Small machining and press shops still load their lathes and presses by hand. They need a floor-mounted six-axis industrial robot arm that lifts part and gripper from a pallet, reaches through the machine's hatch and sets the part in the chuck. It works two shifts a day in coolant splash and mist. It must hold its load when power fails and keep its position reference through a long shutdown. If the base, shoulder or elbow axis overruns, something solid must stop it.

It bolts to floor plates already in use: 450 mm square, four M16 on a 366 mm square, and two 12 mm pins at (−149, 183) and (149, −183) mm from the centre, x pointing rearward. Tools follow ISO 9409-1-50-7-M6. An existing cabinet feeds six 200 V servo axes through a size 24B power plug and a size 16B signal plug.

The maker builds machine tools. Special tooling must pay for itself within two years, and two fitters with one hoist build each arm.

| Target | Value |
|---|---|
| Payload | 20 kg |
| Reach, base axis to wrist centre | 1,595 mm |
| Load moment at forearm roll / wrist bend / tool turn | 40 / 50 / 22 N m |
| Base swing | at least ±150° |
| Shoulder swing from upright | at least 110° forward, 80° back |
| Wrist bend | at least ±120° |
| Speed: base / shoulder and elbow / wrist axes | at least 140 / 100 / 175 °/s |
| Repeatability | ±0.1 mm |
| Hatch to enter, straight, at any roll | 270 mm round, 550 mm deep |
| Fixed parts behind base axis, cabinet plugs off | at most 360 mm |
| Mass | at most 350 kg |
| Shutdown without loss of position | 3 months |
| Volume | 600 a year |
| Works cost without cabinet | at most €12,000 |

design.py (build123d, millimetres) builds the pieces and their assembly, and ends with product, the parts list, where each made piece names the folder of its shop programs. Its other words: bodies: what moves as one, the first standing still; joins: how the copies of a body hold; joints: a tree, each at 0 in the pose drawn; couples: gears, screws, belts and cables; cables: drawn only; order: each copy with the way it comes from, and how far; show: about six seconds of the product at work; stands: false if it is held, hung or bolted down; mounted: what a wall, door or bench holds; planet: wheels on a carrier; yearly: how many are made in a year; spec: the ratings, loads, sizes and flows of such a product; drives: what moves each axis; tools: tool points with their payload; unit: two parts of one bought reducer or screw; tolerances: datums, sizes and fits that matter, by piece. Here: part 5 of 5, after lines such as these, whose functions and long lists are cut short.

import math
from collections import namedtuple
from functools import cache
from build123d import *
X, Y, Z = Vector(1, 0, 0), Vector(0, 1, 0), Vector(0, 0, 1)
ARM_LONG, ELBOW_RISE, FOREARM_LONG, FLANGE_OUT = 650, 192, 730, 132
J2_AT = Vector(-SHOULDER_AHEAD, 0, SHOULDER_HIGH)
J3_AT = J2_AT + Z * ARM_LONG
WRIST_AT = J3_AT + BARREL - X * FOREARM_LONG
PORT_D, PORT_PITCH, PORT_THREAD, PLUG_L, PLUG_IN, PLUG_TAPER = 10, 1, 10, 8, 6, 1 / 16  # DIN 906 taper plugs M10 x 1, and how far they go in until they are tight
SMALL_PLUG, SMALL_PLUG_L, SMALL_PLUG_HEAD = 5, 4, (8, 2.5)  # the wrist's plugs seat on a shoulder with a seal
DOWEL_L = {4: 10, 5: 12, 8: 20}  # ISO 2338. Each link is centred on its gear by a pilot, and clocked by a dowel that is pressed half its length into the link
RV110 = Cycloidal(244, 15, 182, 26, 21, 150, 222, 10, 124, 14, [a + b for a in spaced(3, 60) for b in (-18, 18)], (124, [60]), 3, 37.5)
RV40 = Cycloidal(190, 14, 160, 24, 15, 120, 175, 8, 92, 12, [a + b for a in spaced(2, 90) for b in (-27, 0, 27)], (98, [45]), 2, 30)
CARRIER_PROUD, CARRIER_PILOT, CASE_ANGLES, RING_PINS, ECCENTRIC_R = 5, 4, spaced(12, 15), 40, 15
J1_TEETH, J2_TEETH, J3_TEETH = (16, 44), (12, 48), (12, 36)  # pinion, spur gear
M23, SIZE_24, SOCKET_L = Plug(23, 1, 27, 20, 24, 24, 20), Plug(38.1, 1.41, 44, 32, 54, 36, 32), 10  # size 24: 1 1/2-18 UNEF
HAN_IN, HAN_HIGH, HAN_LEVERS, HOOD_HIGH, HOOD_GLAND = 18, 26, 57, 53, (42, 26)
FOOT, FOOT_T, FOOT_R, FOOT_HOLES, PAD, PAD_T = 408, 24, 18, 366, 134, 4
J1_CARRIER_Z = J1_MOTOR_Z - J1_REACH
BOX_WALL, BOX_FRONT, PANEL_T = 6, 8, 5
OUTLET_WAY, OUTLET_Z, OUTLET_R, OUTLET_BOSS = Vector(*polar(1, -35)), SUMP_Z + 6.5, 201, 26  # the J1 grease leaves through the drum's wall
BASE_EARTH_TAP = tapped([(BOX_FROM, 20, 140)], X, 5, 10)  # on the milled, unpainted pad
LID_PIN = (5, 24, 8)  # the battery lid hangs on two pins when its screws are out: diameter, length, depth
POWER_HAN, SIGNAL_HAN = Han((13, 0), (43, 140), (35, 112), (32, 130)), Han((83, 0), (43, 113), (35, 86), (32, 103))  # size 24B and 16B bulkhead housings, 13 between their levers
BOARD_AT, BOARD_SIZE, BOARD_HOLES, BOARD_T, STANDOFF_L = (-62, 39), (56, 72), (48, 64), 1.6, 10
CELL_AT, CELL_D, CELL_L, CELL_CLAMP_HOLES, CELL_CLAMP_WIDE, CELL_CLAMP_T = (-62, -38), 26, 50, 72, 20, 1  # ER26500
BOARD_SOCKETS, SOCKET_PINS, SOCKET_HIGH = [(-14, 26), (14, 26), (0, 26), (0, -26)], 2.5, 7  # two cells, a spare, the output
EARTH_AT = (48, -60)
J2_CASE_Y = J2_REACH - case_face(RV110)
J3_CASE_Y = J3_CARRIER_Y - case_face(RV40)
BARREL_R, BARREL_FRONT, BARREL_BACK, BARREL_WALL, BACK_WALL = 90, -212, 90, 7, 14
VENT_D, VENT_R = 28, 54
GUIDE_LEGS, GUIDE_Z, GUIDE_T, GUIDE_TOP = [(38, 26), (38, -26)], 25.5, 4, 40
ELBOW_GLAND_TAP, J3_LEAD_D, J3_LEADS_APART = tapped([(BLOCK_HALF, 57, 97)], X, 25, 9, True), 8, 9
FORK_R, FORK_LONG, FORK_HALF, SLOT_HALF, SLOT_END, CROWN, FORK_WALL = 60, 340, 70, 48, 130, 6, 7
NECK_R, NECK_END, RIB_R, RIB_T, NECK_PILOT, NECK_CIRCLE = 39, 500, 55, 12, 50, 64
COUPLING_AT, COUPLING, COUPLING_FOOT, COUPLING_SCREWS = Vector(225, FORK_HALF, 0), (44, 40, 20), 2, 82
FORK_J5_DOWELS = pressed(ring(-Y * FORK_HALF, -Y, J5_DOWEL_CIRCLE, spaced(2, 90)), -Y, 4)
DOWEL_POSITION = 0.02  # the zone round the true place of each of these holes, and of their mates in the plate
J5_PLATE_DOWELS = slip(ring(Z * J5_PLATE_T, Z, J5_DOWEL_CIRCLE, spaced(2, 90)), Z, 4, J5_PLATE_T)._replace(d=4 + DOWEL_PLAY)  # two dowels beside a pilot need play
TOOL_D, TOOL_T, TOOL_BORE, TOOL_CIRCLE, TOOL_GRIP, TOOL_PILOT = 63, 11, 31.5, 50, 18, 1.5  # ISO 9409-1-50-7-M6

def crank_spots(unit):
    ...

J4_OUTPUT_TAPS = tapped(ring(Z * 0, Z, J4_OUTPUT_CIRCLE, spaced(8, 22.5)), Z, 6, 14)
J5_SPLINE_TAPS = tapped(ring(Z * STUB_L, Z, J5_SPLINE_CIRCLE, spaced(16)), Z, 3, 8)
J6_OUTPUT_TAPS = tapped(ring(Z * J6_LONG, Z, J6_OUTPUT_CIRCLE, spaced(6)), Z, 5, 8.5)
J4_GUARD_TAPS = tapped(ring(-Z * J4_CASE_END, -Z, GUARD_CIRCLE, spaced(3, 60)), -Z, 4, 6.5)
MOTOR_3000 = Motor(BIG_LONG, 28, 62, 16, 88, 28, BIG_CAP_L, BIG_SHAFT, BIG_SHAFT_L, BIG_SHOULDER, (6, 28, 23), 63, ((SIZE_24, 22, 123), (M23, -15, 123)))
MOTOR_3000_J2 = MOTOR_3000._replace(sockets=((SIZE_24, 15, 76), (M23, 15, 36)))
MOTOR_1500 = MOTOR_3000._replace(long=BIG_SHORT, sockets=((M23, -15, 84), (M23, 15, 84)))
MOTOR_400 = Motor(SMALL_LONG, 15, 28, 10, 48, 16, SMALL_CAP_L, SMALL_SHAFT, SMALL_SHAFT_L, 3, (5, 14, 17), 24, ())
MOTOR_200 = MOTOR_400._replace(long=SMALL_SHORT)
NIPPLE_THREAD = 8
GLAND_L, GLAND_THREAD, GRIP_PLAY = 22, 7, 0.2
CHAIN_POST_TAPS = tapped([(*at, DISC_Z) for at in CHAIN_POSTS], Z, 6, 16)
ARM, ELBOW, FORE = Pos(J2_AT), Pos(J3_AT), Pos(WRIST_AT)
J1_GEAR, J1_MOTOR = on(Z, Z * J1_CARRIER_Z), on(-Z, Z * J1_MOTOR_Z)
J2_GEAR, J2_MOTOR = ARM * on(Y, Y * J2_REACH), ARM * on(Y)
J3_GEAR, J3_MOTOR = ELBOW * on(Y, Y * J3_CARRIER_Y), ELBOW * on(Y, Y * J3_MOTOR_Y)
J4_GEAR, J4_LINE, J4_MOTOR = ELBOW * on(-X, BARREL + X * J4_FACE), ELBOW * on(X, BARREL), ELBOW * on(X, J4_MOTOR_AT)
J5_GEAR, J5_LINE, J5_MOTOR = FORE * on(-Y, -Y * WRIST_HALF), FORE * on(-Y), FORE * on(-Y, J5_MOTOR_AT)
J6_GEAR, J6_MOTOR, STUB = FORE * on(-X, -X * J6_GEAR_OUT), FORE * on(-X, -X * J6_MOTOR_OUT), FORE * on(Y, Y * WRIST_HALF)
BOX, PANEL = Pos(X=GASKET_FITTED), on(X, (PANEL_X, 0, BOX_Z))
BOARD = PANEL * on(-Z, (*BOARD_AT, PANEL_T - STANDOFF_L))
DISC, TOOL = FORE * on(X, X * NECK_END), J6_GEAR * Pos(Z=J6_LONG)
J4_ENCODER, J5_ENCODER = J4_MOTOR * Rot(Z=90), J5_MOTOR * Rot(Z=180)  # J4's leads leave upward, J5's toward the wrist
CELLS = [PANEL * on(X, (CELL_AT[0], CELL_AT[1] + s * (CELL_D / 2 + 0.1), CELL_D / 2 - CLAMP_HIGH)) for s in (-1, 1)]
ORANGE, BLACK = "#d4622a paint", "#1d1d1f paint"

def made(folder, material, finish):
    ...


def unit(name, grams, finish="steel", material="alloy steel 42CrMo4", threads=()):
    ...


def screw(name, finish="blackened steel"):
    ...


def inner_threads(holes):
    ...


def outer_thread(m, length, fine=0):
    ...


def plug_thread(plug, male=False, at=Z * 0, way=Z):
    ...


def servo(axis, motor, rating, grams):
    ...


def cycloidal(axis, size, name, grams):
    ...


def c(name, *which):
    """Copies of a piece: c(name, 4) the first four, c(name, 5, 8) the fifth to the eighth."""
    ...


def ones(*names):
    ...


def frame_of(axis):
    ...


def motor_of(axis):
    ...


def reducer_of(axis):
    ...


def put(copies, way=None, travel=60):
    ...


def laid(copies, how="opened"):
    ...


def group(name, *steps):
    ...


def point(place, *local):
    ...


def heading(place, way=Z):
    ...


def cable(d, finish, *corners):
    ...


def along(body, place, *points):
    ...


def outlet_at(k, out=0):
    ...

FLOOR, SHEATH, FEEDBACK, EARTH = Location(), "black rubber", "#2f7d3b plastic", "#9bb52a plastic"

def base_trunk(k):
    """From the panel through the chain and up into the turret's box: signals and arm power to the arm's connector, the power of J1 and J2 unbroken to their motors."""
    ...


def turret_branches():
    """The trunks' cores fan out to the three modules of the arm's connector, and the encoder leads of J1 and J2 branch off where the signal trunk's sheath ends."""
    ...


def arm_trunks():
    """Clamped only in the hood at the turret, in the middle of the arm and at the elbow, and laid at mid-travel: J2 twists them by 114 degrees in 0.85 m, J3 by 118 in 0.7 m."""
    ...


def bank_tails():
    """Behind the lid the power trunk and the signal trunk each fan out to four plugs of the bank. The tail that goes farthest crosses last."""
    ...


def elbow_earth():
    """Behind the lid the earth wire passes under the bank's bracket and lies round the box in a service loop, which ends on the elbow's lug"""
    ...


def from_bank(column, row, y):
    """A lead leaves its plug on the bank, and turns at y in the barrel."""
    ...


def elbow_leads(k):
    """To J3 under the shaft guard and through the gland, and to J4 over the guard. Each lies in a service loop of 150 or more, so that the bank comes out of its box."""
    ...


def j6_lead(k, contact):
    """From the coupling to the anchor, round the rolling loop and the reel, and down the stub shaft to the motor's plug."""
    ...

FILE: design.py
def wrist_leads(k):
    """They lie in a service loop beside the shaft guard, turn in the lead guide, twist in the cable tube, and end at the coupling under the side cover."""
    up, leads, finish = (-1, 1)[k], [], (SHEATH, FEEDBACK)[k]
    for side in (-1, 1):
        z, turn, lane, y = 2.6 * up, BARREL_BACK + GUIDE_Z + GUIDE_T + 6.5 - 2.5 * side, VENT_R - 3 * side, 43 - 5.1 * side + 2.55 * up
        contact = lambda x: COUPLING_AT + Vector(x, COUPLING[2] / 2, up * (10 + 5 * side))
        first = from_bank(-side, 1 + k, y)
        way = along("elbow", FLOOR, first[1][1] + X * (25 + 8 * side + 10))
        way += along("elbow", ELBOW, *[(x, y, ELBOW_RISE + high) for x, high in ((-55, 49), (10, 49), (10, 16), (-50, 16), (-50, -17), (0, -17 + 3 * up))])
        way += along("elbow", J4_LINE, (lane, z, 62), (lane, z, turn), (2.6 * side, z, turn), (2.6 * side, z, BARREL_BACK))
        way += along("forearm", FORE, (NECK_END, 2.6 * side, z), (385 + 10 * side, 2.6 * side, z), contact(70), contact(COUPLING[1] / 2))
        leads.append(cable(5, finish, *first, *way))
        to_j5 = along("forearm", FORE, contact(-COUPLING[1] / 2), contact(-42)) + along("forearm", J5_ENCODER, outlet_at(1 - k, 21), outlet_at(1 - k))
        leads.append(cable(5, finish, *to_j5) if side < 0 else j6_lead(k, contact))
    return leads


def panel_wires():
    """Plus and minus of each cell to the board and of the board to the signal connector, and the earth wires of panel and base."""
    wires, deep = [], -42
    for pole, finish in ((-1, "red plastic"), (1, "black plastic")):
        pins = [PANEL.inverse() * BOARD * Pos(x + pole * SOCKET_PINS / 2, y, BOARD_T + SOCKET_HIGH) for x, y in BOARD_SOCKETS]
        for k, cell_at in enumerate(CELLS):
            end, pin = point(PANEL.inverse() * cell_at, 0, 0, pole * CELL_L / 2), pins[k].position
            bend, level = end + X * pole * 7, deep + 3 * k
            wires.append(cable(1.5, finish, *along("base", PANEL, end, bend, (bend.X, bend.Y, level), (pin.X, pin.Y, level), pin)))
        pin, contact = pins[3].position, Vector(SIGNAL_HAN.at[0] + 3 * pole, 36 + 3 * pole, PANEL_T - HAN_IN)
        loop = [(x, y, 2 * pole - 62) for x, y in ((pin.X, pin.Y), (pin.X, -50), (pin.X + 25, -50), (pin.X + 25, contact.Y), (contact.X, contact.Y))]  # lets the lid come right out
        wires.append(cable(1.5, finish, *along("base", PANEL, pin, *loop, contact)))
    lug = Vector(*EARTH_AT, -1) + Y * 5.5
    x, base_lug = POWER_HAN.at[0], BASE_EARTH_TAP.spots[0] + Vector(1, 5.5, 0)
    to_panel = along("base", PANEL, (x + 8, 16, PANEL_T - HAN_IN), (x + 8, 16, -28), (lug.X, 8, -28), (lug.X, lug.Y, -28), lug)
    to_base = along("base", PANEL, (x - 5, 26, PANEL_T - HAN_IN), (x - 5, 26, -30)) + along("base", FLOOR, base_lug + X * 20, base_lug)
    return wires + [cable(3.5, EARTH, *way) for way in (to_panel, to_base)]


# The drives, their transformer and the two-channel stop circuit are in the cabinet. Rails at the base's two connectors:
#   X1 power:  six three-phase outputs of the servo drives, 200 V; a module of the connector for each cable, which unclips with its contacts.
#              J1, J2: 14 A, 42 A peak. Each has its own cable, 4 x 2.5 mm2 and a brake pair (17 A in the chain), unbroken from 70 A contacts to its 46 A plug.
#              J3: 8 A, 24 A peak, 1.5 mm2 on 40 A contacts. J4, J5: 2.6 A, 7.8 A peak, and J6: 1.6 A, 4.8 A peak, 0.5 mm2 on 10 A contacts. These four share the arm's trunk.
#              Brakes: 24 V, 0.8 A (J1 to J3) and 0.3 A (J4 to J6), each from its drive's brake output, in the motor's power lead.
#              Earth: 2.5 mm2 to the lugs of panel, base, lower arm and elbow, and a core to each motor's frame.
#              The stop buttons open the drives' contactors and the 24 V, so that the brakes close.
#   X2 signal: 5 V, 0.15 A and one RS-485 pair for each encoder, and each motor's thermal switch, to the same drives.
#   Backup:    3.6 V, 0.3 mA, from two lithium cells through the battery board and the signal trunk to the six encoders.
# Signals and the power of J3 to J6 run: connector, base trunk, the arm's connector on the turret (the J1 and J2 encoders branch off before it), arm trunk, plug bank
# (a power and an encoder plug for each of the four motors), lead coupling (J5 and J6). Trunks go in with their slim plugs first, through split entries.
# So do the leads, one after the other: J3's through the split gland's hole, the wrist's through the cable tube (the guide is slit), J6's from the wrist through the stub shaft
# A trunk or lead is drawn as one round cable, without its cores
HARNESS = [*[base_trunk(k) for k in range(4)], *turret_branches(), *arm_trunks(), *bank_tails(), elbow_earth(), *[lead for k in (0, 1) for lead in (*elbow_leads(k), *wrist_leads(k))], *panel_wires()]

CYCLOIDALS = {"J1": (RV110, J1_TEETH), "J2": (RV110, J2_TEETH), "J3": (RV40, J3_TEETH)}
J4_NAME = "strain wave gear unit size 32, 50:1, hollow shaft, with crossed-roller bearing, sealed and greased for life"
J5_NAME = "strain wave gear unit size 20, 100:1, high torque, with crossed-roller bearing"
J6_NAME = "strain wave gear unit size 17, 80:1, high torque, with crossed-roller bearing"
CHAIN_NAME = "circular energy chain 18 x 58, bend R90, with end plate, driver tray on posts and strain relief"
ARM_HAN_NAME = "heavy-duty connector size 10B, bulkhead housing and hood with gland M40 for 2 x 13 and 4, modules of 3 x 40 A, 17 x 10 A and 25 x 4 A, 250 V, IP65"
CRANKS = [(axis, k + 1, link, point(gear, *at)) for axis, link, gear in (("J1", "turret", J1_GEAR), ("J2", "arm", J2_GEAR), ("J3", "arm", J3_GEAR))
          for k, at in enumerate(crank_spots(CYCLOIDALS[axis][0]))]
AXES = {"J1": Z, "J2": -Y, "J3": -Y, "J4": -X, "J5": -Y, "J6": -X}
PINIONS = {"J1": "Short pinion-1", "J2": "Long pinion-1", "J3": "Long pinion-2"}


def hinge(name, base, moves, at, axis, travel=None):
    return {"name": name, "type": "hinge", "on": base, "moves": moves, "at": tuple(at), "axis": tuple(axis), **({"range": travel} if travel else {})}


def drive(axis, rated, peak, speed):
    return {"joint": axis, "by": ones(f"{axis} motor stator", f"{axis} motor rotor"), "rated": rated, "peak": peak, "speed": speed, "brake": True}


def pinion_group(axis, k, place):
    return group(f"{axis} drive", put(motor_of(axis)), put(f"Pinion key-{k}", heading(place, X), 20), put(PINIONS[axis], heading(place), 50), put(f"Pinion set screw-{k}", heading(place, Y), 15))


def belt_motor_group(axis, k, place):
    return group(f"{axis} drive", put(motor_of(axis)), put(f"Motor plate-{k}", heading(place), 30), put(c("Small motor screw", 4 * k - 3, 4 * k), heading(place), 20),
                 put(f"Motor key-{k}", heading(place, X), 15), put(f"Small pulley-{k}", heading(place), 30), put(f"Pulley set screw-{k}", heading(place, X), 15))


product = {
    "name": "Six-axis industrial robot arm, 20 kg, 1595 mm",
    "yearly": 600,
    "pieces": {
        "Base": made("base", "ductile iron", BLACK),
        "Connector box": made("connector_box", "cast iron", BLACK),
        "Turret": made("turret", "ductile iron", ORANGE),
        "Turret hub": made("turret_hub", "steel C45", BLACK),
        "Lower arm": made("lower_arm", "ductile iron", ORANGE),
        "Elbow housing": made("elbow_housing", "ductile iron", ORANGE),
        "Rear cap": made("rear_cap", "aluminium A356", ORANGE),
        "Forearm": made("forearm", "aluminium A356", ORANGE),
        "Side cover": made("side_cover", "aluminium A356", ORANGE),
        "Wrist body": made("wrist_body", "aluminium A356", ORANGE),
        "Wrist cover": made("wrist_cover", "aluminium 6061-T6", ORANGE),
        "Nose": made("nose", "aluminium 6061-T6", BLACK),
        "Roll disc": made("roll_disc", "aluminium 6061-T6", ORANGE),
        "Roll hub": made("roll_hub", "aluminium 6061-T6", "aluminium"),
        "Stop pin": made("stop_pin", "structural steel S355", ORANGE),
        "J2 stop pin": made("j2_stop_pin", "structural steel S355", ORANGE),
        "Tool flange": made("tool_flange", "steel C45", "blackened steel"),
        "Short pinion": made("short_pinion", "case-hardening steel 16MnCr5", "steel"),
        "Long pinion": made("long_pinion", "case-hardening steel 16MnCr5", "steel"),

        "Small pulley": made("small_pulley", "aluminium 6061-T6", "aluminium"),
        "Large pulley": made("large_pulley", "aluminium 6061-T6", "aluminium"),
        "J4 shaft": made("j4_shaft", "steel C45", "blackened steel"),
        "J5 shaft": made("j5_shaft", "steel C45", "blackened steel"),
        "Stub shaft": made("stub_shaft", "steel C45", "blackened steel"),
        "J5 bearing plate": made("j5_bearing_plate", "aluminium 6061-T6", "aluminium"),
        "Cable tube": made("cable_tube", "stainless steel 304", "stainless steel"),
        "Connector panel": made("connector_panel", "mild steel S235", BLACK),
        "Battery lid": made("battery_lid", "mild steel S235", BLACK),
        "Turret lid": made("turret_lid", "mild steel S235", ORANGE),
        "Junction lid": made("junction_lid", "mild steel S235", ORANGE),
        "Shoulder cover": made("shoulder_cover", "mild steel S235", ORANGE),
        "Elbow cover": made("elbow_cover", "mild steel S235", ORANGE),
        "Arm lid": made("arm_lid", "mild steel S235", ORANGE),
        "Motor plate": made("motor_plate", "mild steel S235", "zinc steel"),
        "Bearing retainer": made("bearing_retainer", "mild steel S235", "zinc steel"),
        "Cell clamp": made("cell_clamp", "steel DC01", BLACK),
        **{f"{name} gasket": made(f"{name.lower()}_gasket", "rubber NBR", "black rubber")
           for name in ("Panel", "Box", "Turret", "Shoulder", "Arm", "Elbow", "Junction", "Cap", "Side", "Wrist", "Motor")},
        "Shaft guard": made("shaft_guard", "PA6", "black plastic"),
        "Lead guide": made("lead_guide", "PA12", "black plastic"),
        "Lead reel": made("lead_reel", "PA12", "black plastic"),
        "Lead anchor": made("lead_anchor", "PA12", "black plastic"),
        "Glide strip": made("glide_strip", "PET", "black plastic"),
        "Battery board": made("battery_board", "FR4", "green plastic"),
        **servo("J1", MOTOR_3000, "3 kW 9.55 N m", (7900, 2700, 1100, 300)),
        **servo("J2", MOTOR_3000_J2, "3 kW 9.55 N m", (7900, 2700, 1100, 300)),
        **servo("J3", MOTOR_1500, "1.5 kW 4.77 N m", (5600, 2000, 1100, 300)),
        **servo("J4", MOTOR_400, "400 W 1.27 N m", (1100, 400, 130, 60)),
        **servo("J5", MOTOR_400, "400 W 1.27 N m", (1100, 400, 130, 60)),
        **servo("J6", MOTOR_200, "200 W 0.64 N m", (720, 270, 130, 60)),
        **cycloidal("J1", RV110, "size 110, 110:1, 1078 N m", (9600, 6900, 300)),
        **cycloidal("J2", RV110, "size 110, 161:1, 1078 N m", (9600, 6900, 300)),
        **cycloidal("J3", RV40, "size 40, 121:1, 412 N m", (5200, 3700, 200)),
        "J4 gear case": unit(J4_NAME, 1600, threads=inner_threads(J4_GUARD_TAPS)),
        "J4 gear flexspline": unit(J4_NAME, 1000, threads=inner_threads(J4_OUTPUT_TAPS)),
        "J4 wave generator": unit(J4_NAME, 550),
        "J5 gear circular spline": unit(J5_NAME, 280, threads=inner_threads(J5_SPLINE_TAPS)),
        "J5 gear flexspline": unit(J5_NAME, 390),
        "J5 wave generator": unit(J5_NAME, 140),
        "J6 gear case": unit(J6_NAME, 400),
        "J6 gear flexspline": unit(J6_NAME, 190, threads=inner_threads(J6_OUTPUT_TAPS)),
        "J6 wave generator": unit(J6_NAME, 90),
        "J4 belt": unit("toothed belt HTD 295-5M-9", 12, "black rubber", "rubber CR"),
        "J5 belt": unit("toothed belt HTD 560-5M-9", 22, "black rubber", "rubber CR"),
        "Bearing 6808 inner": unit("ball bearing 6808-2RS, 40 x 52 x 7", 14, material="bearing steel 100Cr6"),
        "Bearing 6808 outer": unit("ball bearing 6808-2RS, 40 x 52 x 7", 20, material="bearing steel 100Cr6"),
        # The 6902 is the sealed kind (2RS), and closes the J5 gear's grease room
        "Bearing 6902 inner": {"bought": "BEARING 6902"},
        "Bearing 6902 outer": {"bought": "BEARING 6902"},
        "Bearing 688 inner": {"bought": "BEARING 688"},
        "Bearing 688 outer": {"bought": "BEARING 688"},
        "Pinion lip seal": unit("lip seal 35 x 52 x 7", 12, "#6b3a22 rubber", "rubber FKM"),
        "Flange lip seal": unit("lip seal 60 x 70 x 7", 12, "black rubber", "rubber NBR"),
        "J6 motor seal": unit("lip seal 15 x 26 x 5", 3, "#6b3a22 rubber", "rubber FKM"),
        "Wrist O-ring": {"bought": "ORING 54x1.5"},
        "J5 pilot O-ring": {"bought": "ORING 47x1.5"},
        **{name: {"bought": f"ISO2338 {d}x{DOWEL_L[d]}"} for name, d in (("Reducer dowel", 8), ("Roll dowel", 5), ("Gear dowel", 4))},
        "Lid pin": {"bought": f"ISO2338 {LID_PIN[0]}x{LID_PIN[1]}"},
        "Case O-ring": {"bought": "ORING 177x3"},
        "Hub O-ring": {"bought": "ORING 177x3"},
        "Seal washer": unit("bonded seal washer M14, 14.7 x 22 x 1.5, hardened steel with NBR lip", 2.2, "zinc steel", "steel C45"),
        "J3 seal washer": unit("bonded seal washer M12, 12.7 x 19 x 1.5, hardened steel with NBR lip", 1.6, "zinc steel", "steel C45"),
        "Carrier O-ring": {"bought": "ORING 142x2"},
        "J3 case O-ring": {"bought": "ORING 155x3"},
        "J3 carrier O-ring": {"bought": "ORING 112x2"},
        "Pinion key": unit("parallel key DIN 6885 A 6 x 6 x 28", 8, material="steel C45"),
        "J4 shaft key": unit("parallel key DIN 6885 A 6 x 6 x 18", 5, material="steel C45"),
        "Motor key": unit("parallel key DIN 6885 A 5 x 5 x 14", 3, material="steel C45"),
        "J5 pulley key": unit("parallel key DIN 6885 A 5 x 5 x 10", 2, material="steel C45"),
        "J5 gear key": unit("parallel key DIN 6885 A 4 x 4 x 12", 1.4, material="steel C45"),
        "Stop buffer": unit("polyurethane sleeve 25 x 35 x 24, 90 Shore A", 14, "#d4622a plastic", "TPU"),
        "J2 stop buffer": unit("polyurethane sleeve 30 x 46 x 16, 90 Shore A", 18, "#d4622a plastic", "TPU"),
        **{name: unit("taper plug DIN 906 M10 x 1, with sealing coat", 3.5, finish, "free-cutting steel 11SMnPb30", outer_thread(PORT_D, PLUG_IN, PORT_PITCH))
           for name, finish in (("Grease plug", ORANGE), ("Base grease plug", "blackened steel"))},
        "Wrist grease plug": unit("screw plug M5 with shoulder and captive NBR seal", 1.4, ORANGE, "free-cutting steel 11SMnPb30", outer_thread(SMALL_PLUG, SMALL_PLUG_L)),
        "Grease nipple": unit("grease nipple DIN 71412 A with extension, M10 x 1 taper", 22, "zinc steel", "free-cutting steel 11SMnPb30", outer_thread(PORT_D, NIPPLE_THREAD, PORT_PITCH)),
        "Power connector": unit("heavy-duty connector size 24B, bulkhead housing with modules of 6 x 70 A, 3 x 40 A and 24 x 10 A, 250 V", 380, "grey paint", "aluminium A380"),
        "Cabinet connector": unit("heavy-duty connector size 16B, bulkhead housing with insert, 72 poles, 250 V 10 A", 260, "grey paint", "aluminium A380"),
        "Straight power plug": unit("keyed round plug size 24-10, straight, 7 poles, 500 V 46 A", 130, BLACK, "aluminium A380", [plug_thread(SIZE_24)]),
        "Angled power plug": unit("keyed round plug size 24-10, angled, 7 poles, 500 V 46 A", 170, BLACK, "aluminium A380", [plug_thread(SIZE_24)]),
        "Straight plug": unit("M23 keyed plug, straight, 250 V 28 A", 35, BLACK, "zinc", [plug_thread(M23)]),
        "Angled plug": unit("M23 keyed plug, angled, 250 V 28 A", 65, BLACK, "zinc", [plug_thread(M23)]),
        "Arm connector": unit(ARM_HAN_NAME, 210, "grey paint", "aluminium A380"),
        "Arm connector hood": unit(ARM_HAN_NAME, 330, "grey paint", "aluminium A380"),
        "J6 plug": unit("keyed angled plug for the J6 motor, power, brake and encoder, 250 V 5 A, on two leads for continuous bending", 6, "black plastic", "PA6"),
        "Plug bank": unit("eight slim keyed in-line plugs and sockets on a bracket, 8 poles each, 250 V, one of 26 A and seven of 8.5 A", 70, "grey plastic", "PA6"),
        "Lead coupling": unit("four slim keyed in-line plugs and sockets in a holder, 8 poles each, 250 V 8.5 A", 35, "grey plastic", "PA6"),
        "Gland M25": unit("split cable gland M25 x 1.5 with insert 2 x 8, IP66", 16, "black plastic", "PA6", outer_thread(ELBOW_GLAND_TAP.d, GLAND_THREAD)),
        "Lead entry": unit("split cable entry frame with gasket and grommets 2 x 12 and 2 x 7, IP66", 125, "black plastic", "PA6"),
        "Trunk entry": unit("split cable entry frame with gasket and grommets 2 x 13 and 4, IP66", 25, "black plastic", "PA6"),
        "Swivel bush": unit("split swivel cable bush with gasket, its grommet for 2 x 13 and 4 turning in a lip seal, IP65", 35, "black plastic", "PA6"),
        "Chain lower run": unit(CHAIN_NAME, 350, "black plastic", "PA6-GF30"),
        "Chain upper run": unit(CHAIN_NAME, 300, "black plastic", "PA6-GF30", inner_threads(CHAIN_POST_TAPS)),
        "Trunk clip": unit("twin cable clip 2 x 13, rubber-lined", 15, "zinc steel", "steel DC01"),
        "Lead tie": unit("cable tie 3.5 wide", 0.4, "black plastic", "PA6"),
        "Loop tie": unit("cable tie 3.5 wide", 0.2, "black plastic", "PA6"),
        "Lead clip": unit("twin cable clip 2 x 4.5", 2, "black plastic", "PA6"),
        "Cell": unit("lithium primary cell ER26500 3.6 V 8.5 Ah with fused lead and plug", 55, "#1668b8 plastic", "stainless steel 304"),
        "Cell pad": unit("self-adhesive foam pad 46 x 46 x 5", 1.5, "black rubber", "foam"),
        "Earth lug": unit("ring terminal M5, serrated", 0.8, "brass", "brass C260"),
        "Standoff": {"bought": f"STANDOFF M3x{STANDOFF_L}"},
        **{name: screw(f"ISO4762 {size}") for size, names in {
            "M3x10": ("Anchor screw",), "M3x12": ("Large pulley screw", "J5 plate screw", "J6 plug screw"), "M3x20": ("Reel screw",), "M3x25": ("J5 output screw",), "M4x8": ("Connector screw",),
            "M4x10": ("Small motor screw", "Lead clip screw", "Coupling screw", "Arm connector screw"), "M4x12": ("J6 motor screw", "J6 case screw"), "M4x16": ("Wrist cover screw",),
            "M5x25": ("Flange screw",), "M4x35": ("Stub screw",), "M5x12": ("Tension screw",), "M5x16": ("Nose screw",),
            "M5x30": ("Cap screw",), "M5x35": ("J4 case screw",), "M6x10": ("Trunk clip screw",), "M6x16": ("Roll hub screw",), "M6x20": ("Neck screw",), "M8x20": ("Box screw",),
            "M8x25": ("J1 motor screw", "J2 motor screw", "J3 motor screw"), "M10x30": ("J1 case screw", "Hub screw"), "M12x35": ("J3 carrier screw",),
            "M14x40": ("J2 carrier screw",), "M14x45": ("J1 carrier screw",)}.items() for name in names},
        **{name: screw(size, ORANGE) for name, size in {
            "J2 case screw": "ISO4762 M10x30", "J3 case screw": "ISO4762 M8x30", "Buffer screw": "ISO4762 M8x100", "Roll disc screw": "ISO4762 M6x25", "Chain post screw": "ISO4762 M6x35",
            "Side cover screw": "ISO4762 M4x20", "Turret lid screw": "ISO7380 M5x12", "Hub cover screw": "ISO7380 M5x12", "Arm lid screw": "ISO7380 M5x12",
            "Junction lid screw": "ISO7380 M5x12", "J2 stop screw": "ISO4762 M8x90"}.items()},
        **{name: screw(size) for name, size in {
            "Panel screw": "ISO7380 M5x12", "Board screw": "ISO7380 M3x6", "Cell clamp screw": "ISO7380 M4x6", "Earth screw": "ISO7380 M5x6", "Base earth screw": "ISO7380 M5x10",
            "Arm earth screw": "ISO7380 M5x10", "Chain floor screw": "ISO7380 M5x10", "Entry screw": "ISO7380 M4x20", "Bank screw": "ISO7380 M4x6", "Guard screw": "ISO7380 M4x8",
            "Guide screw": "ISO7380 M4x35", "Retainer screw": "ISO7380 M4x8", "Pinion set screw": "ISO4026 M6x6", "Pulley set screw": "ISO4026 M3x6",
            "Elbow earth screw": "ISO7380 M5x10", "Zero plug": "ISO4026 M6x6"}.items()},
    },
    "bodies": {
        "base": ones("Base"),
        "turret": ones("Turret", "Turret hub", "J1 reducer carrier", "Carrier O-ring-1", "Hub O-ring", "Motor gasket", "Turret gasket", "Turret lid", "Lead entry", "J2 reducer case",
                       "Case O-ring-2", "Chain upper run", "Grease nipple", "Arm connector", "Arm connector hood", "Stop pin-1", "Buffer screw-1",
                       "Straight power plug", "Angled power plug", "Straight plug", "Angled plug-1")
        + frame_of("J1") + frame_of("J2") + c("Hub screw", 12) + c("J1 carrier screw", 6) + c("J1 motor screw", 4) + c("Arm connector screw", 4) + c("Turret lid screw", 4) + c("Entry screw", 4)
        + c("J2 case screw", 12) + c("J2 motor screw", 4) + c("Pinion lip seal", 2) + c("J2 stop pin", 2) + c("J2 stop buffer", 2) + c("J2 stop screw", 2) + c("Grease plug", 5)
        + c("Chain post screw", 2) + c("Reducer dowel", 2, 4) + c("Seal washer", 6),
        "arm": ones("Lower arm", "J2 reducer carrier", "Carrier O-ring-2", "J3 reducer carrier", "J3 carrier O-ring", "Shoulder gasket", "Shoulder cover", "Elbow gasket", "Elbow cover",
                    "Arm gasket", "Arm lid", "Trunk clip", "Trunk clip screw", "Earth lug-3", "Arm earth screw", "Reducer dowel-5", "Reducer dowel-7")
        + c("J2 carrier screw", 6) + c("J3 carrier screw", 6) + c("Hub cover screw", 8) + c("Arm lid screw", 4) + c("Grease plug", 6, 9) + c("Swivel bush", 2) + c("Entry screw", 5, 8)
        + c("Seal washer", 7, 12) + c("J3 seal washer", 6),
        "elbow": ones("Elbow housing", "J3 reducer case", "J3 case O-ring", "Pinion lip seal-3", "Junction gasket", "Junction lid", "Trunk entry", "Plug bank", "J4 gear case", "Shaft guard",
                      "Lead guide", "Lead tie", "J4 belt", "Cap gasket", "Rear cap", "Bearing 6808 outer-1", "Bearing retainer-1", "Motor plate-1", "Reducer dowel-6", "Gear dowel-1",
                      "Earth lug-4", "Elbow earth screw")
        + frame_of("J3") + frame_of("J4") + c("J3 case screw", 12) + c("J3 motor screw", 4) + c("Junction lid screw", 4) + c("Entry screw", 9, 10) + c("Bank screw", 2) + ones("Gland M25")
        + c("Angled plug", 2, 3) + c("J4 case screw", 12) + c("Guard screw", 3) + c("Cap screw", 4) + c("Retainer screw", 4) + c("Small motor screw", 4) + c("Tension screw", 4)
        + c("Grease plug", 10, 11) + c("Guide screw", 2) + c("Stop pin", 2, 3) + c("Stop buffer", 2) + c("Buffer screw", 2, 3),
        "forearm": ones("Forearm", "Roll disc", "Roll hub", "Cable tube", "J4 gear flexspline", "J5 gear circular spline", "J5 bearing plate", "Bearing 6902 outer", "J5 belt", "Lead clip",
                        "Lead clip screw", "Lead coupling", "Lead anchor", "Loop tie-2", "Zero plug", "Bearing 6808 outer-2", "Bearing retainer-2", "Motor plate-2", "Wrist O-ring-1")
        + frame_of("J5") + c("Neck screw", 8) + c("Roll disc screw", 8) + c("Roll hub screw", 8) + c("J5 plate screw", 24) + c("Side gasket", 2) + c("Side cover", 2) + c("Side cover screw", 16)
        + c("Retainer screw", 5, 8) + c("Small motor screw", 5, 8) + c("Tension screw", 5, 8) + c("Coupling screw", 2) + c("Wrist grease plug", 2) + c("Roll dowel", 3) + c("Gear dowel", 2, 3)
        + c("Anchor screw", 2),
        "wrist": ones("Wrist body", "J5 gear flexspline", "J5 pilot O-ring", "Bearing 688 outer", "Stub shaft", "Bearing 6808 inner-2", "J6 motor seal", "J6 gear case", "Nose", "Flange lip seal",
                      "Wrist gasket", "Wrist cover", "J6 plug", "J6 plug screw", "Lead reel", "Loop tie-1")
        + frame_of("J6") + c("J5 output screw", 9) + c("Stub screw", 4) + c("J6 motor screw", 4) + c("J6 case screw", 6) + c("Nose screw", 4) + c("Wrist cover screw", 4)
        + c("Wrist grease plug", 3, 4) + c("Wrist O-ring", 2, 3) + c("Gear dowel", 4, 5) + c("Reel screw", 2),
        "flange": ones("Tool flange", "J6 gear flexspline", "Gear dowel-6") + c("Flange screw", 6),
        **{f"{axis} rotor": ones(f"{axis} motor rotor", pinion_copy, f"Pinion key-{axis[1]}", f"Pinion set screw-{axis[1]}") for axis, pinion_copy in PINIONS.items()},
        **{f"{axis} crank {k}": [f"{axis} reducer crank-{k}"] for axis, k, _, _ in CRANKS},
        "J4 rotor": ones("J4 motor rotor", "Motor key-1", "Small pulley-1", "Pulley set screw-1"),
        "J4 input": ones("J4 shaft", "J4 shaft key", "J4 wave generator", "Bearing 6808 inner-1", "Large pulley") + c("Large pulley screw", 6),
        "J5 rotor": ones("J5 motor rotor", "Motor key-2", "Small pulley-2", "Pulley set screw-2"),
        "J5 input": ones("J5 shaft", "J5 gear key", "J5 pulley key", "J5 wave generator", "Bearing 688 inner", "Bearing 6902 inner", "Small pulley-3", "Pulley set screw-3"),
        "J6 rotor": ones("J6 motor rotor", "Motor key-3", "J6 wave generator"),
    },
    "joins": [
        *[[standoff, "Battery lid-1", "press"] for standoff in c("Standoff", 4)],
        *[[*ones(a, b), "press"] for a, b in (
            ("Pinion lip seal-1", "Turret hub"), ("Pinion lip seal-2", "Turret"), ("Pinion lip seal-3", "Elbow housing"), ("Flange lip seal", "Nose"),
            ("Bearing 6808 inner-1", "J4 shaft"), ("Bearing 6808 inner-2", "Stub shaft"), ("Bearing 688 outer", "Wrist body"),
            ("Bearing 6902 inner", "J5 shaft"), ("Bearing 6902 outer", "J5 bearing plate"), ("J6 motor seal", "J6 motor stator"))],
        *[[f"{name}-{k + 1}", f"{piece}-1", "press"] for name, pieces in (
            ("Reducer dowel", ("Base", "Turret hub", "Turret", "Turret", "Lower arm", "Elbow housing", "Lower arm")),
            ("Roll dowel", ("Roll hub", "Roll hub", "Forearm")), ("Lid pin", ("Connector box", "Connector box")),
            ("Gear dowel", ("Elbow housing", "Forearm", "Forearm", "Wrist body", "Wrist body", "Tool flange"))) for k, piece in enumerate(pieces)],
        *[[sleeve, pin, "press"] for sleeve, pin in zip(c("Stop buffer", 2) + c("J2 stop buffer", 2), c("Stop pin", 2, 3) + c("J2 stop pin", 2))],
        ["Lead tie-1", "Lead guide-1", "tie"],
        ["Loop tie-1", "Lead reel-1", "tie"],
        ["Loop tie-2", "Lead anchor-1", "tie"],
        ["Glide strip-1", "Base-1", "glue"],  # its back is self-adhesive
        ["Cable tube-1", "Roll disc-1", "glue"],  # retaining compound
        ["Cell pad-1", "Battery lid-1", "glue"],
    ],
    # The ranges are the controller's. The stops end J1 at 171 degrees each way, J2 at -98 and 135, and J3 at -168 and 78.
    "joints": [
        hinge("J1", "base", "turret", Z * J1_CARRIER_Z, AXES["J1"], [-170, 170]),
        hinge("J2", "turret", "arm", J2_AT + Y * J2_CASE_Y, AXES["J2"], [-95, 132]),
        hinge("J3", "arm", "elbow", J3_AT + Y * J3_CASE_Y, AXES["J3"], [-163, 73]),
        hinge("J4", "elbow", "forearm", J4_GEAR.position, AXES["J4"], [-180, 180]),
        hinge("J5", "forearm", "wrist", WRIST_AT, AXES["J5"], [-133, 133]),
        hinge("J6", "wrist", "flange", TOOL.position, AXES["J6"], [-360, 360]),
        *[hinge(f"{axis} motor", link, f"{axis} rotor", place.position, AXES[axis]) for axis, link, place in (
            ("J1", "turret", J1_MOTOR), ("J2", "turret", J2_MOTOR), ("J3", "elbow", J3_MOTOR), ("J4", "elbow", J4_MOTOR), ("J5", "forearm", J5_MOTOR), ("J6", "wrist", J6_MOTOR))],
        *[hinge(f"{axis} crank {k}", link, f"{axis} crank {k}", at, AXES[axis]) for axis, k, link, at in CRANKS],
        hinge("J4 input", "elbow", "J4 input", point(J4_LINE, 0, 0, BARREL_BACK), AXES["J4"]),
        hinge("J5 input", "forearm", "J5 input", point(J5_LINE, 0, 0, FORK_HALF), AXES["J5"]),
    ],
    "couples": [
        # The cranks turn forty times to one turn of the carrier in its case. With the spur stage: 110, 161 and 121 to 1.
        *[{"follows": f"{axis} crank {k}", "drive": axis, "ratio": RING_PINS * (1 if axis == "J3" else -1), "unit": True,
           "between": [f"{axis} reducer crank-{k}", f"{axis} reducer {'case' if axis == 'J3' else 'carrier'}-1"]} for axis, k, _, _ in CRANKS],
        *[{"follows": f"{axis} motor", "drive": f"{axis} crank 1", "ratio": -spur / pinion_z - (axis != "J1") / RING_PINS, "planet": axis != "J1",
           "between": [PINIONS[axis], f"{axis} reducer crank-1"]} for axis, (_, (pinion_z, spur)) in CYCLOIDALS.items()],
        {"follows": "J4 input", "drive": "J4", "ratio": -50, "unit": True, "between": ones("J4 wave generator", "J4 gear flexspline")},
        {"follows": "J4 motor", "drive": "J4 input", "between": ones("Small pulley-1", "Large pulley"), "belt": "J4 belt-1"},
        {"follows": "J5 input", "drive": "J5", "ratio": -100, "unit": True, "between": ones("J5 wave generator", "J5 gear flexspline")},
        {"follows": "J5 motor", "drive": "J5 input", "between": ones("Small pulley-2", "Small pulley-3"), "belt": "J5 belt-1"},
        {"follows": "J6 motor", "drive": "J6", "ratio": -80, "unit": True, "between": ones("J6 wave generator", "J6 gear flexspline")},
    ],
    # Motor torque x ratio x 0.8 (cycloidal) or 0.7 (strain wave), or the gear's own rating where that is less.
    # J6: the gear is rated 29 N m and 56 at peak; its motor gives 34 after the drag of both seals, and 394 degrees a second are 5250 rpm.
    "drives": [drive("J1", 840, 2500, 163), drive("J2", 1078, 2695, 111), drive("J3", 412, 1029, 125), drive("J4", 66, 198, 300), drive("J5", 52, 107, 198), drive("J6", 29, 56, 394)],
    "tools": [{"on": "Tool flange-1", "at": tuple(WRIST_AT - X * FLANGE_OUT), "payload_kg": 20}],
    "cables": HARNESS,
    # The harness has no step: the base's trunks lie in the chain when it goes in, and the rest is laid before each lid and cover
    # An O-ring on a spigot is stretched into its groove ("opened"), a belt is slipped on before its motor is drawn back, and the chain is fed in link by link ("wound"), its upper run after the fixed end is screwed down
    # Strain wave units go in whole here; on the bench, the wave generators of J5 and J6 are first fixed to their shafts by their hubs' own set screws
    # The wrist's cover goes on when the J6 leads are through the stub shaft; for its screws the wrist is tipped up.
    "order": [
        put("Base"), put("Base grease plug", OUTLET_WAY, 15), {"put": ones("Glide strip"), "path": [[0, 0, 8], [-42, -8, 0], [0, 0, 80]]},
        laid(["Chain lower run"], "wound"), put(c("Chain floor screw", 2), Z, 250), laid(["Chain upper run"], "wound"),
        put("Earth lug-2", X, 20), put("Base earth screw", X, 20), put("Reducer dowel-1", Z, 120),
        group("J1 reducer", put(reducer_of("J1")), laid(["Case O-ring-1"]), put("Carrier O-ring-1", Z, 10)),
        put("@J1 reducer", Z, 140), put(c("J1 case screw", 12), Z, 120),
        group("hub", put("Turret hub"), put("Reducer dowel-2", -Z, 20), laid(["Hub O-ring"])),
        group("turret", put("Turret"), put("Reducer dowel-3", -Z, 20), put("@hub", -Z, 40), put(c("Hub screw", 12), -Z, 60), put("Grease plug-1", -X, 20),
              put("Pinion lip seal-1", Z, 30), put("Stop pin-1", -Z, 70), put("Buffer screw-1", -Z, 110)),
        put("@turret", Z, 100), put(c("Seal washer", 6), Z, 100), put(c("J1 carrier screw", 6), Z, 100), put(c("Chain post screw", 2), Z, 50), put("Grease nipple", Z, 40), put("Motor gasket", Z, 40),
        pinion_group("J1", 1, J1_MOTOR), {"put": ["@J1 drive"], "path": [[0, 0, 100], [50, 0, 0], [0, 0, 500]]}, put(c("J1 motor screw", 4), Z, 220),
        group("J2 reducer", put(reducer_of("J2")), laid(["Case O-ring-2"]), put("Carrier O-ring-2", Y, 10)),
        put("Reducer dowel-4", Y, 30), put("@J2 reducer", Y, 90), put(c("J2 case screw", 12), Y, 60),
        put(c("J2 stop pin", 2), Y, 60), put(c("J2 stop buffer", 2), Y, 30), put(c("J2 stop screw", 2), Y, 110), put("Pinion lip seal-2", -Y, 30), put(c("Grease plug", 2, 5), -Y, 40),
        pinion_group("J2", 2, J2_MOTOR), put("@J2 drive", -Y, 200), put(c("J2 motor screw", 4), -Y, 220),
        group("arm", put("Lower arm"), put("Reducer dowel-5", -Y, 30), put("Reducer dowel-7", -Y, 20)),
        put("@arm", Y, 60), put(c("Seal washer", 7, 12), Y, 90), put(c("J2 carrier screw", 6), Y, 120), put(c("Grease plug", 6, 9), Y, 90),
        group("J3 reducer", put(reducer_of("J3")), laid(["J3 case O-ring"]), put("J3 carrier O-ring", Y, 10)),
        pinion_group("J3", 3, J3_MOTOR), belt_motor_group("J4", 1, J4_MOTOR),
        group("J4 gear", put(ones("J4 gear case", "J4 gear flexspline", "J4 wave generator")), put("Shaft guard", X, 20), put(c("Guard screw", 3), X, 20)),
        group("roll hub", put("Roll hub"), put("Roll dowel-1", X, 20), put("Roll dowel-2", -X, 20)),
        group("J4 shaft", put("J4 shaft"), put("J4 shaft key", Y, 15), put(ones("Bearing 6808 inner-1", "Bearing 6808 outer-1"), X, 40)),
        group("elbow", put("Elbow housing"), put("Reducer dowel-6", Y, 20), put("@J3 reducer", Y, 80), put(c("J3 case screw", 12), Y, 60),
              put(c("Stop pin", 2, 3), Y, 60), put(c("Stop buffer", 2), Y, 30), put(c("Buffer screw", 2, 3), Y, 110),
              put("Pinion lip seal-3", -Y, 30), put("@J3 drive", -Y, 200), put(c("J3 motor screw", 4), -Y, 200), put("Grease plug-10", X, 20), put("Grease plug-11", -Z, 20), put("Gland M25", X, 20),
              put("Gear dowel-1", -X, 60), put("@J4 gear", -X, 300), put(c("J4 case screw", 12), -X, 70), put("@roll hub", -X, 30), put(c("Roll hub screw", 8), -X, 30),
              put("@J4 shaft", X, 300), put("Bearing retainer-1", X, 30), put(c("Retainer screw", 4), X, 30), put("Large pulley", X, 30), put(c("Large pulley screw", 6), X, 30),
              put("@J4 drive", X, 160), laid(["J4 belt"], "wound"), put(c("Tension screw", 4), X, 40)),
        put("@elbow", -Y, 60), put(c("J3 seal washer", 6), Y, 90), put(c("J3 carrier screw", 6), Y, 120),
        group("J6 drive", put(motor_of("J6")), put("J6 motor seal", -X, 30), put("Wrist O-ring-2", -X, 30)),
        group("J6 gear", put(ones("J6 gear case", "J6 gear flexspline", "J6 wave generator")), put("Wrist O-ring-3", X, 10)),
        group("flange", put("Tool flange"), put("Gear dowel-6", X, 15)),
        group("wrist", put("Wrist body"), put("@J6 drive", X, 120), put("Motor key-3", Y, 8), put(c("J6 motor screw", 4), -X, 40), put("J6 plug", X, 30), put("J6 plug screw", X, 30),
              put("@J6 gear", -X, 40), put(c("J6 case screw", 6), -X, 50), put("Nose", -X, 50), put(c("Nose screw", 4), -X, 70),
              put("Flange lip seal", -X, 20), put("@flange", -X, 40), put(c("Flange screw", 6), -X, 60), put("Wrist grease plug-3", -Z, 15), put("Wrist grease plug-4", Z, 15),
              put(ones("Bearing 688 inner", "Bearing 688 outer"), -Y, 15)),
        group("J5 gear", put(ones("J5 gear circular spline", "J5 gear flexspline", "J5 wave generator")), put("J5 pilot O-ring", Y, 10), put("Wrist O-ring-1", -Y, 10)),
        group("J5 plate", put("J5 bearing plate"), put(ones("Bearing 6902 inner", "Bearing 6902 outer"), Y, 20), put("J5 shaft", Y, 40), put("J5 gear key", X, 15), put(c("Wrist grease plug", 2), -Y, 15)),
        belt_motor_group("J5", 2, J5_MOTOR),
        group("forearm", put("Forearm"), put("Roll dowel-3", X, 20), put("Roll disc", X, 20), put(c("Neck screw", 8), X, 40), put("Cable tube", X, 30)),
        put("@forearm", -X, 360), put(c("Roll disc screw", 8), -X, 40),
        put("@wrist", -X, 130), put("Stub shaft", Y, 40), put(c("Stub screw", 4), Y, 50), put(ones("Bearing 6808 inner-2", "Bearing 6808 outer-2"), Y, 20),
        put("Bearing retainer-2", Y, 20), put(c("Retainer screw", 5, 8), Y, 20), put(c("Gear dowel", 2, 5), -Y, 40), put("@J5 gear", -Y, 40), put(c("J5 output screw", 9), -Y, 50),
        put("@J5 plate", -Y, 50), put(c("J5 plate screw", 24), -Y, 30), put("J5 pulley key", X, 15), put("Small pulley-3", -Y, 30), put("Pulley set screw-3", X, 15),
        put("@J5 drive", -Y, 160), laid(["J5 belt"], "wound"), put(c("Tension screw", 5, 8), -Y, 40),
        *[{"put": copies, "path": [[out, 0, 0], [0, 0, 120]]} for copies, out in ((ones("Wrist gasket"), 24), (ones("Wrist cover"), 24), (c("Wrist cover screw", 4), 34))],
        put(ones("Lead reel", "Lead anchor"), Y, 30), put(c("Reel screw", 2) + c("Anchor screw", 2), Y, 40), laid(c("Loop tie", 2), "tied"),
        put("Lead clip", Y, 20), put("Lead clip screw", Y, 30), put("Lead coupling", Y, 30), put(c("Coupling screw", 2), Y, 30), put("Zero plug", Y, 20),
        put("Side gasket-1", -Y, 40), put("Side cover-1", -Y, 40), put(c("Side cover screw", 8), -Y, 50),
        put("Side gasket-2", Y, 40), put("Side cover-2", Y, 40), put(c("Side cover screw", 9, 16), Y, 50),
        put("Lead guide", X, 30), put(c("Guide screw", 2), X, 50), laid(["Lead tie"], "tied"), put("Cap gasket", X, 50), put("Rear cap", X, 50), put(c("Cap screw", 4), X, 70),
        group("junction", put("Junction lid"), put("Plug bank", -Y, 20), put(c("Bank screw", 2), -Y, 50), put("Trunk entry", Y, 20), put(c("Entry screw", 9, 10), Y, 30)),
        put("Junction gasket", Y, 20), put("Earth lug-4", Y, 50), put("Elbow earth screw", Y, 50), put("@junction", Y, 100), put(c("Junction lid screw", 4), Y, 20),
        put("Trunk clip", Y, 90), put("Trunk clip screw", Y, 90), put("Earth lug-3", Y, 90), put("Arm earth screw", Y, 90), put("Arm gasket", Y, 20), put("Arm lid", Y, 20), put(c("Arm lid screw", 4), Y, 20),
        put(ones("Shoulder gasket", "Elbow gasket"), Y, 20), put(ones("Shoulder cover", "Elbow cover"), Y, 20), put(c("Hub cover screw", 8), Y, 20), put(c("Swivel bush", 2), Y, 20),
        put(c("Entry screw", 5, 8), Y, 30), put("Arm connector", Y, 30), put(c("Arm connector screw", 4), Y, 40), put("Arm connector hood", Y, 30),
        put("Turret gasket", Z, 20), put("Turret lid", Z, 20), put(c("Turret lid screw", 4), Z, 20), put("Lead entry", Z, 15), put(c("Entry screw", 4), Z, 25),
        put(ones("Straight power plug", "Angled power plug", "Straight plug") + c("Angled plug", 3), X, 20),
        put("Box gasket", X, 20), put("Connector box", X, 30), put(c("Box screw", 4), X, 110), put(c("Lid pin", 2), X, 20),
        group("panel", put("Connector panel"), put(ones("Power connector", "Cabinet connector"), X, 30), put(c("Connector screw", 8), X, 40), put("Earth lug-1", -X, 20), put("Earth screw", -X, 20)),
        group("battery", put("Battery lid"), put(c("Standoff", 4), X, 20), put("Cell pad", -X, 20), put("Cell-1", -X, 30), put("Cell-2", -X, 30), put("Cell clamp", -X, 40),
              put(c("Cell clamp screw", 2), -X, 40), put("Battery board", -X, 20), put(c("Board screw", 4), -X, 20)),
        put("Panel gasket", X, 20), put("@panel", X, 30), put(c("Panel screw", 4), X, 20), put("@battery", X, 50), put(c("Panel screw", 5, 8), X, 20),
    ],
    "show": [
        {"move": {"J1": -60, "J2": 45, "J3": 15, "J5": 30}, "seconds": 1.3},
        {"move": {"J2": 58, "J3": 8, "J5": 24, "J6": 90}, "seconds": 0.6},
        {"move": {"J2": 0, "J3": -10, "J5": 100}, "seconds": 1},
        {"move": {"J1": 115, "J2": 20, "J3": -5, "J4": 90, "J5": 70, "J6": -120}, "seconds": 1.6},
        {"move": {"J2": 38, "J3": -28, "J6": 180}, "seconds": 0.8},
        {"move": {"J1": 0, "J2": 0, "J3": 0, "J4": 0, "J5": 0, "J6": 0}, "seconds": 1.3},
    ],
    # The J5 plate's two dowels and its pilot go in at once, so their reamed holes are held to close positions.
    "tolerances": {piece: {"features": [{"at": tuple(p - holes.way * 2), "d": holes.d, "position": DOWEL_POSITION} for p in holes.spots]}
                   for piece, holes in (("Forearm", FORK_J5_DOWELS), ("J5 bearing plate", J5_PLATE_DOWELS))},
    "stands": False,
    "mounted": ["Base-1"],
    "spec": {"grams": 290000, "mates": [["Base-1", f"holes {FOOT_HOLES}"], ["Tool flange-1", f"PCD {TOOL_CIRCLE}"]],
             "loads": [{"on": "Tool flange-1", "newtons": 200, "way": [0, 0, -1]}, *[{"joint": axis, "newton_metres": torque} for axis, torque in (("J4", 40), ("J5", 50), ("J6", 22))]]},
}
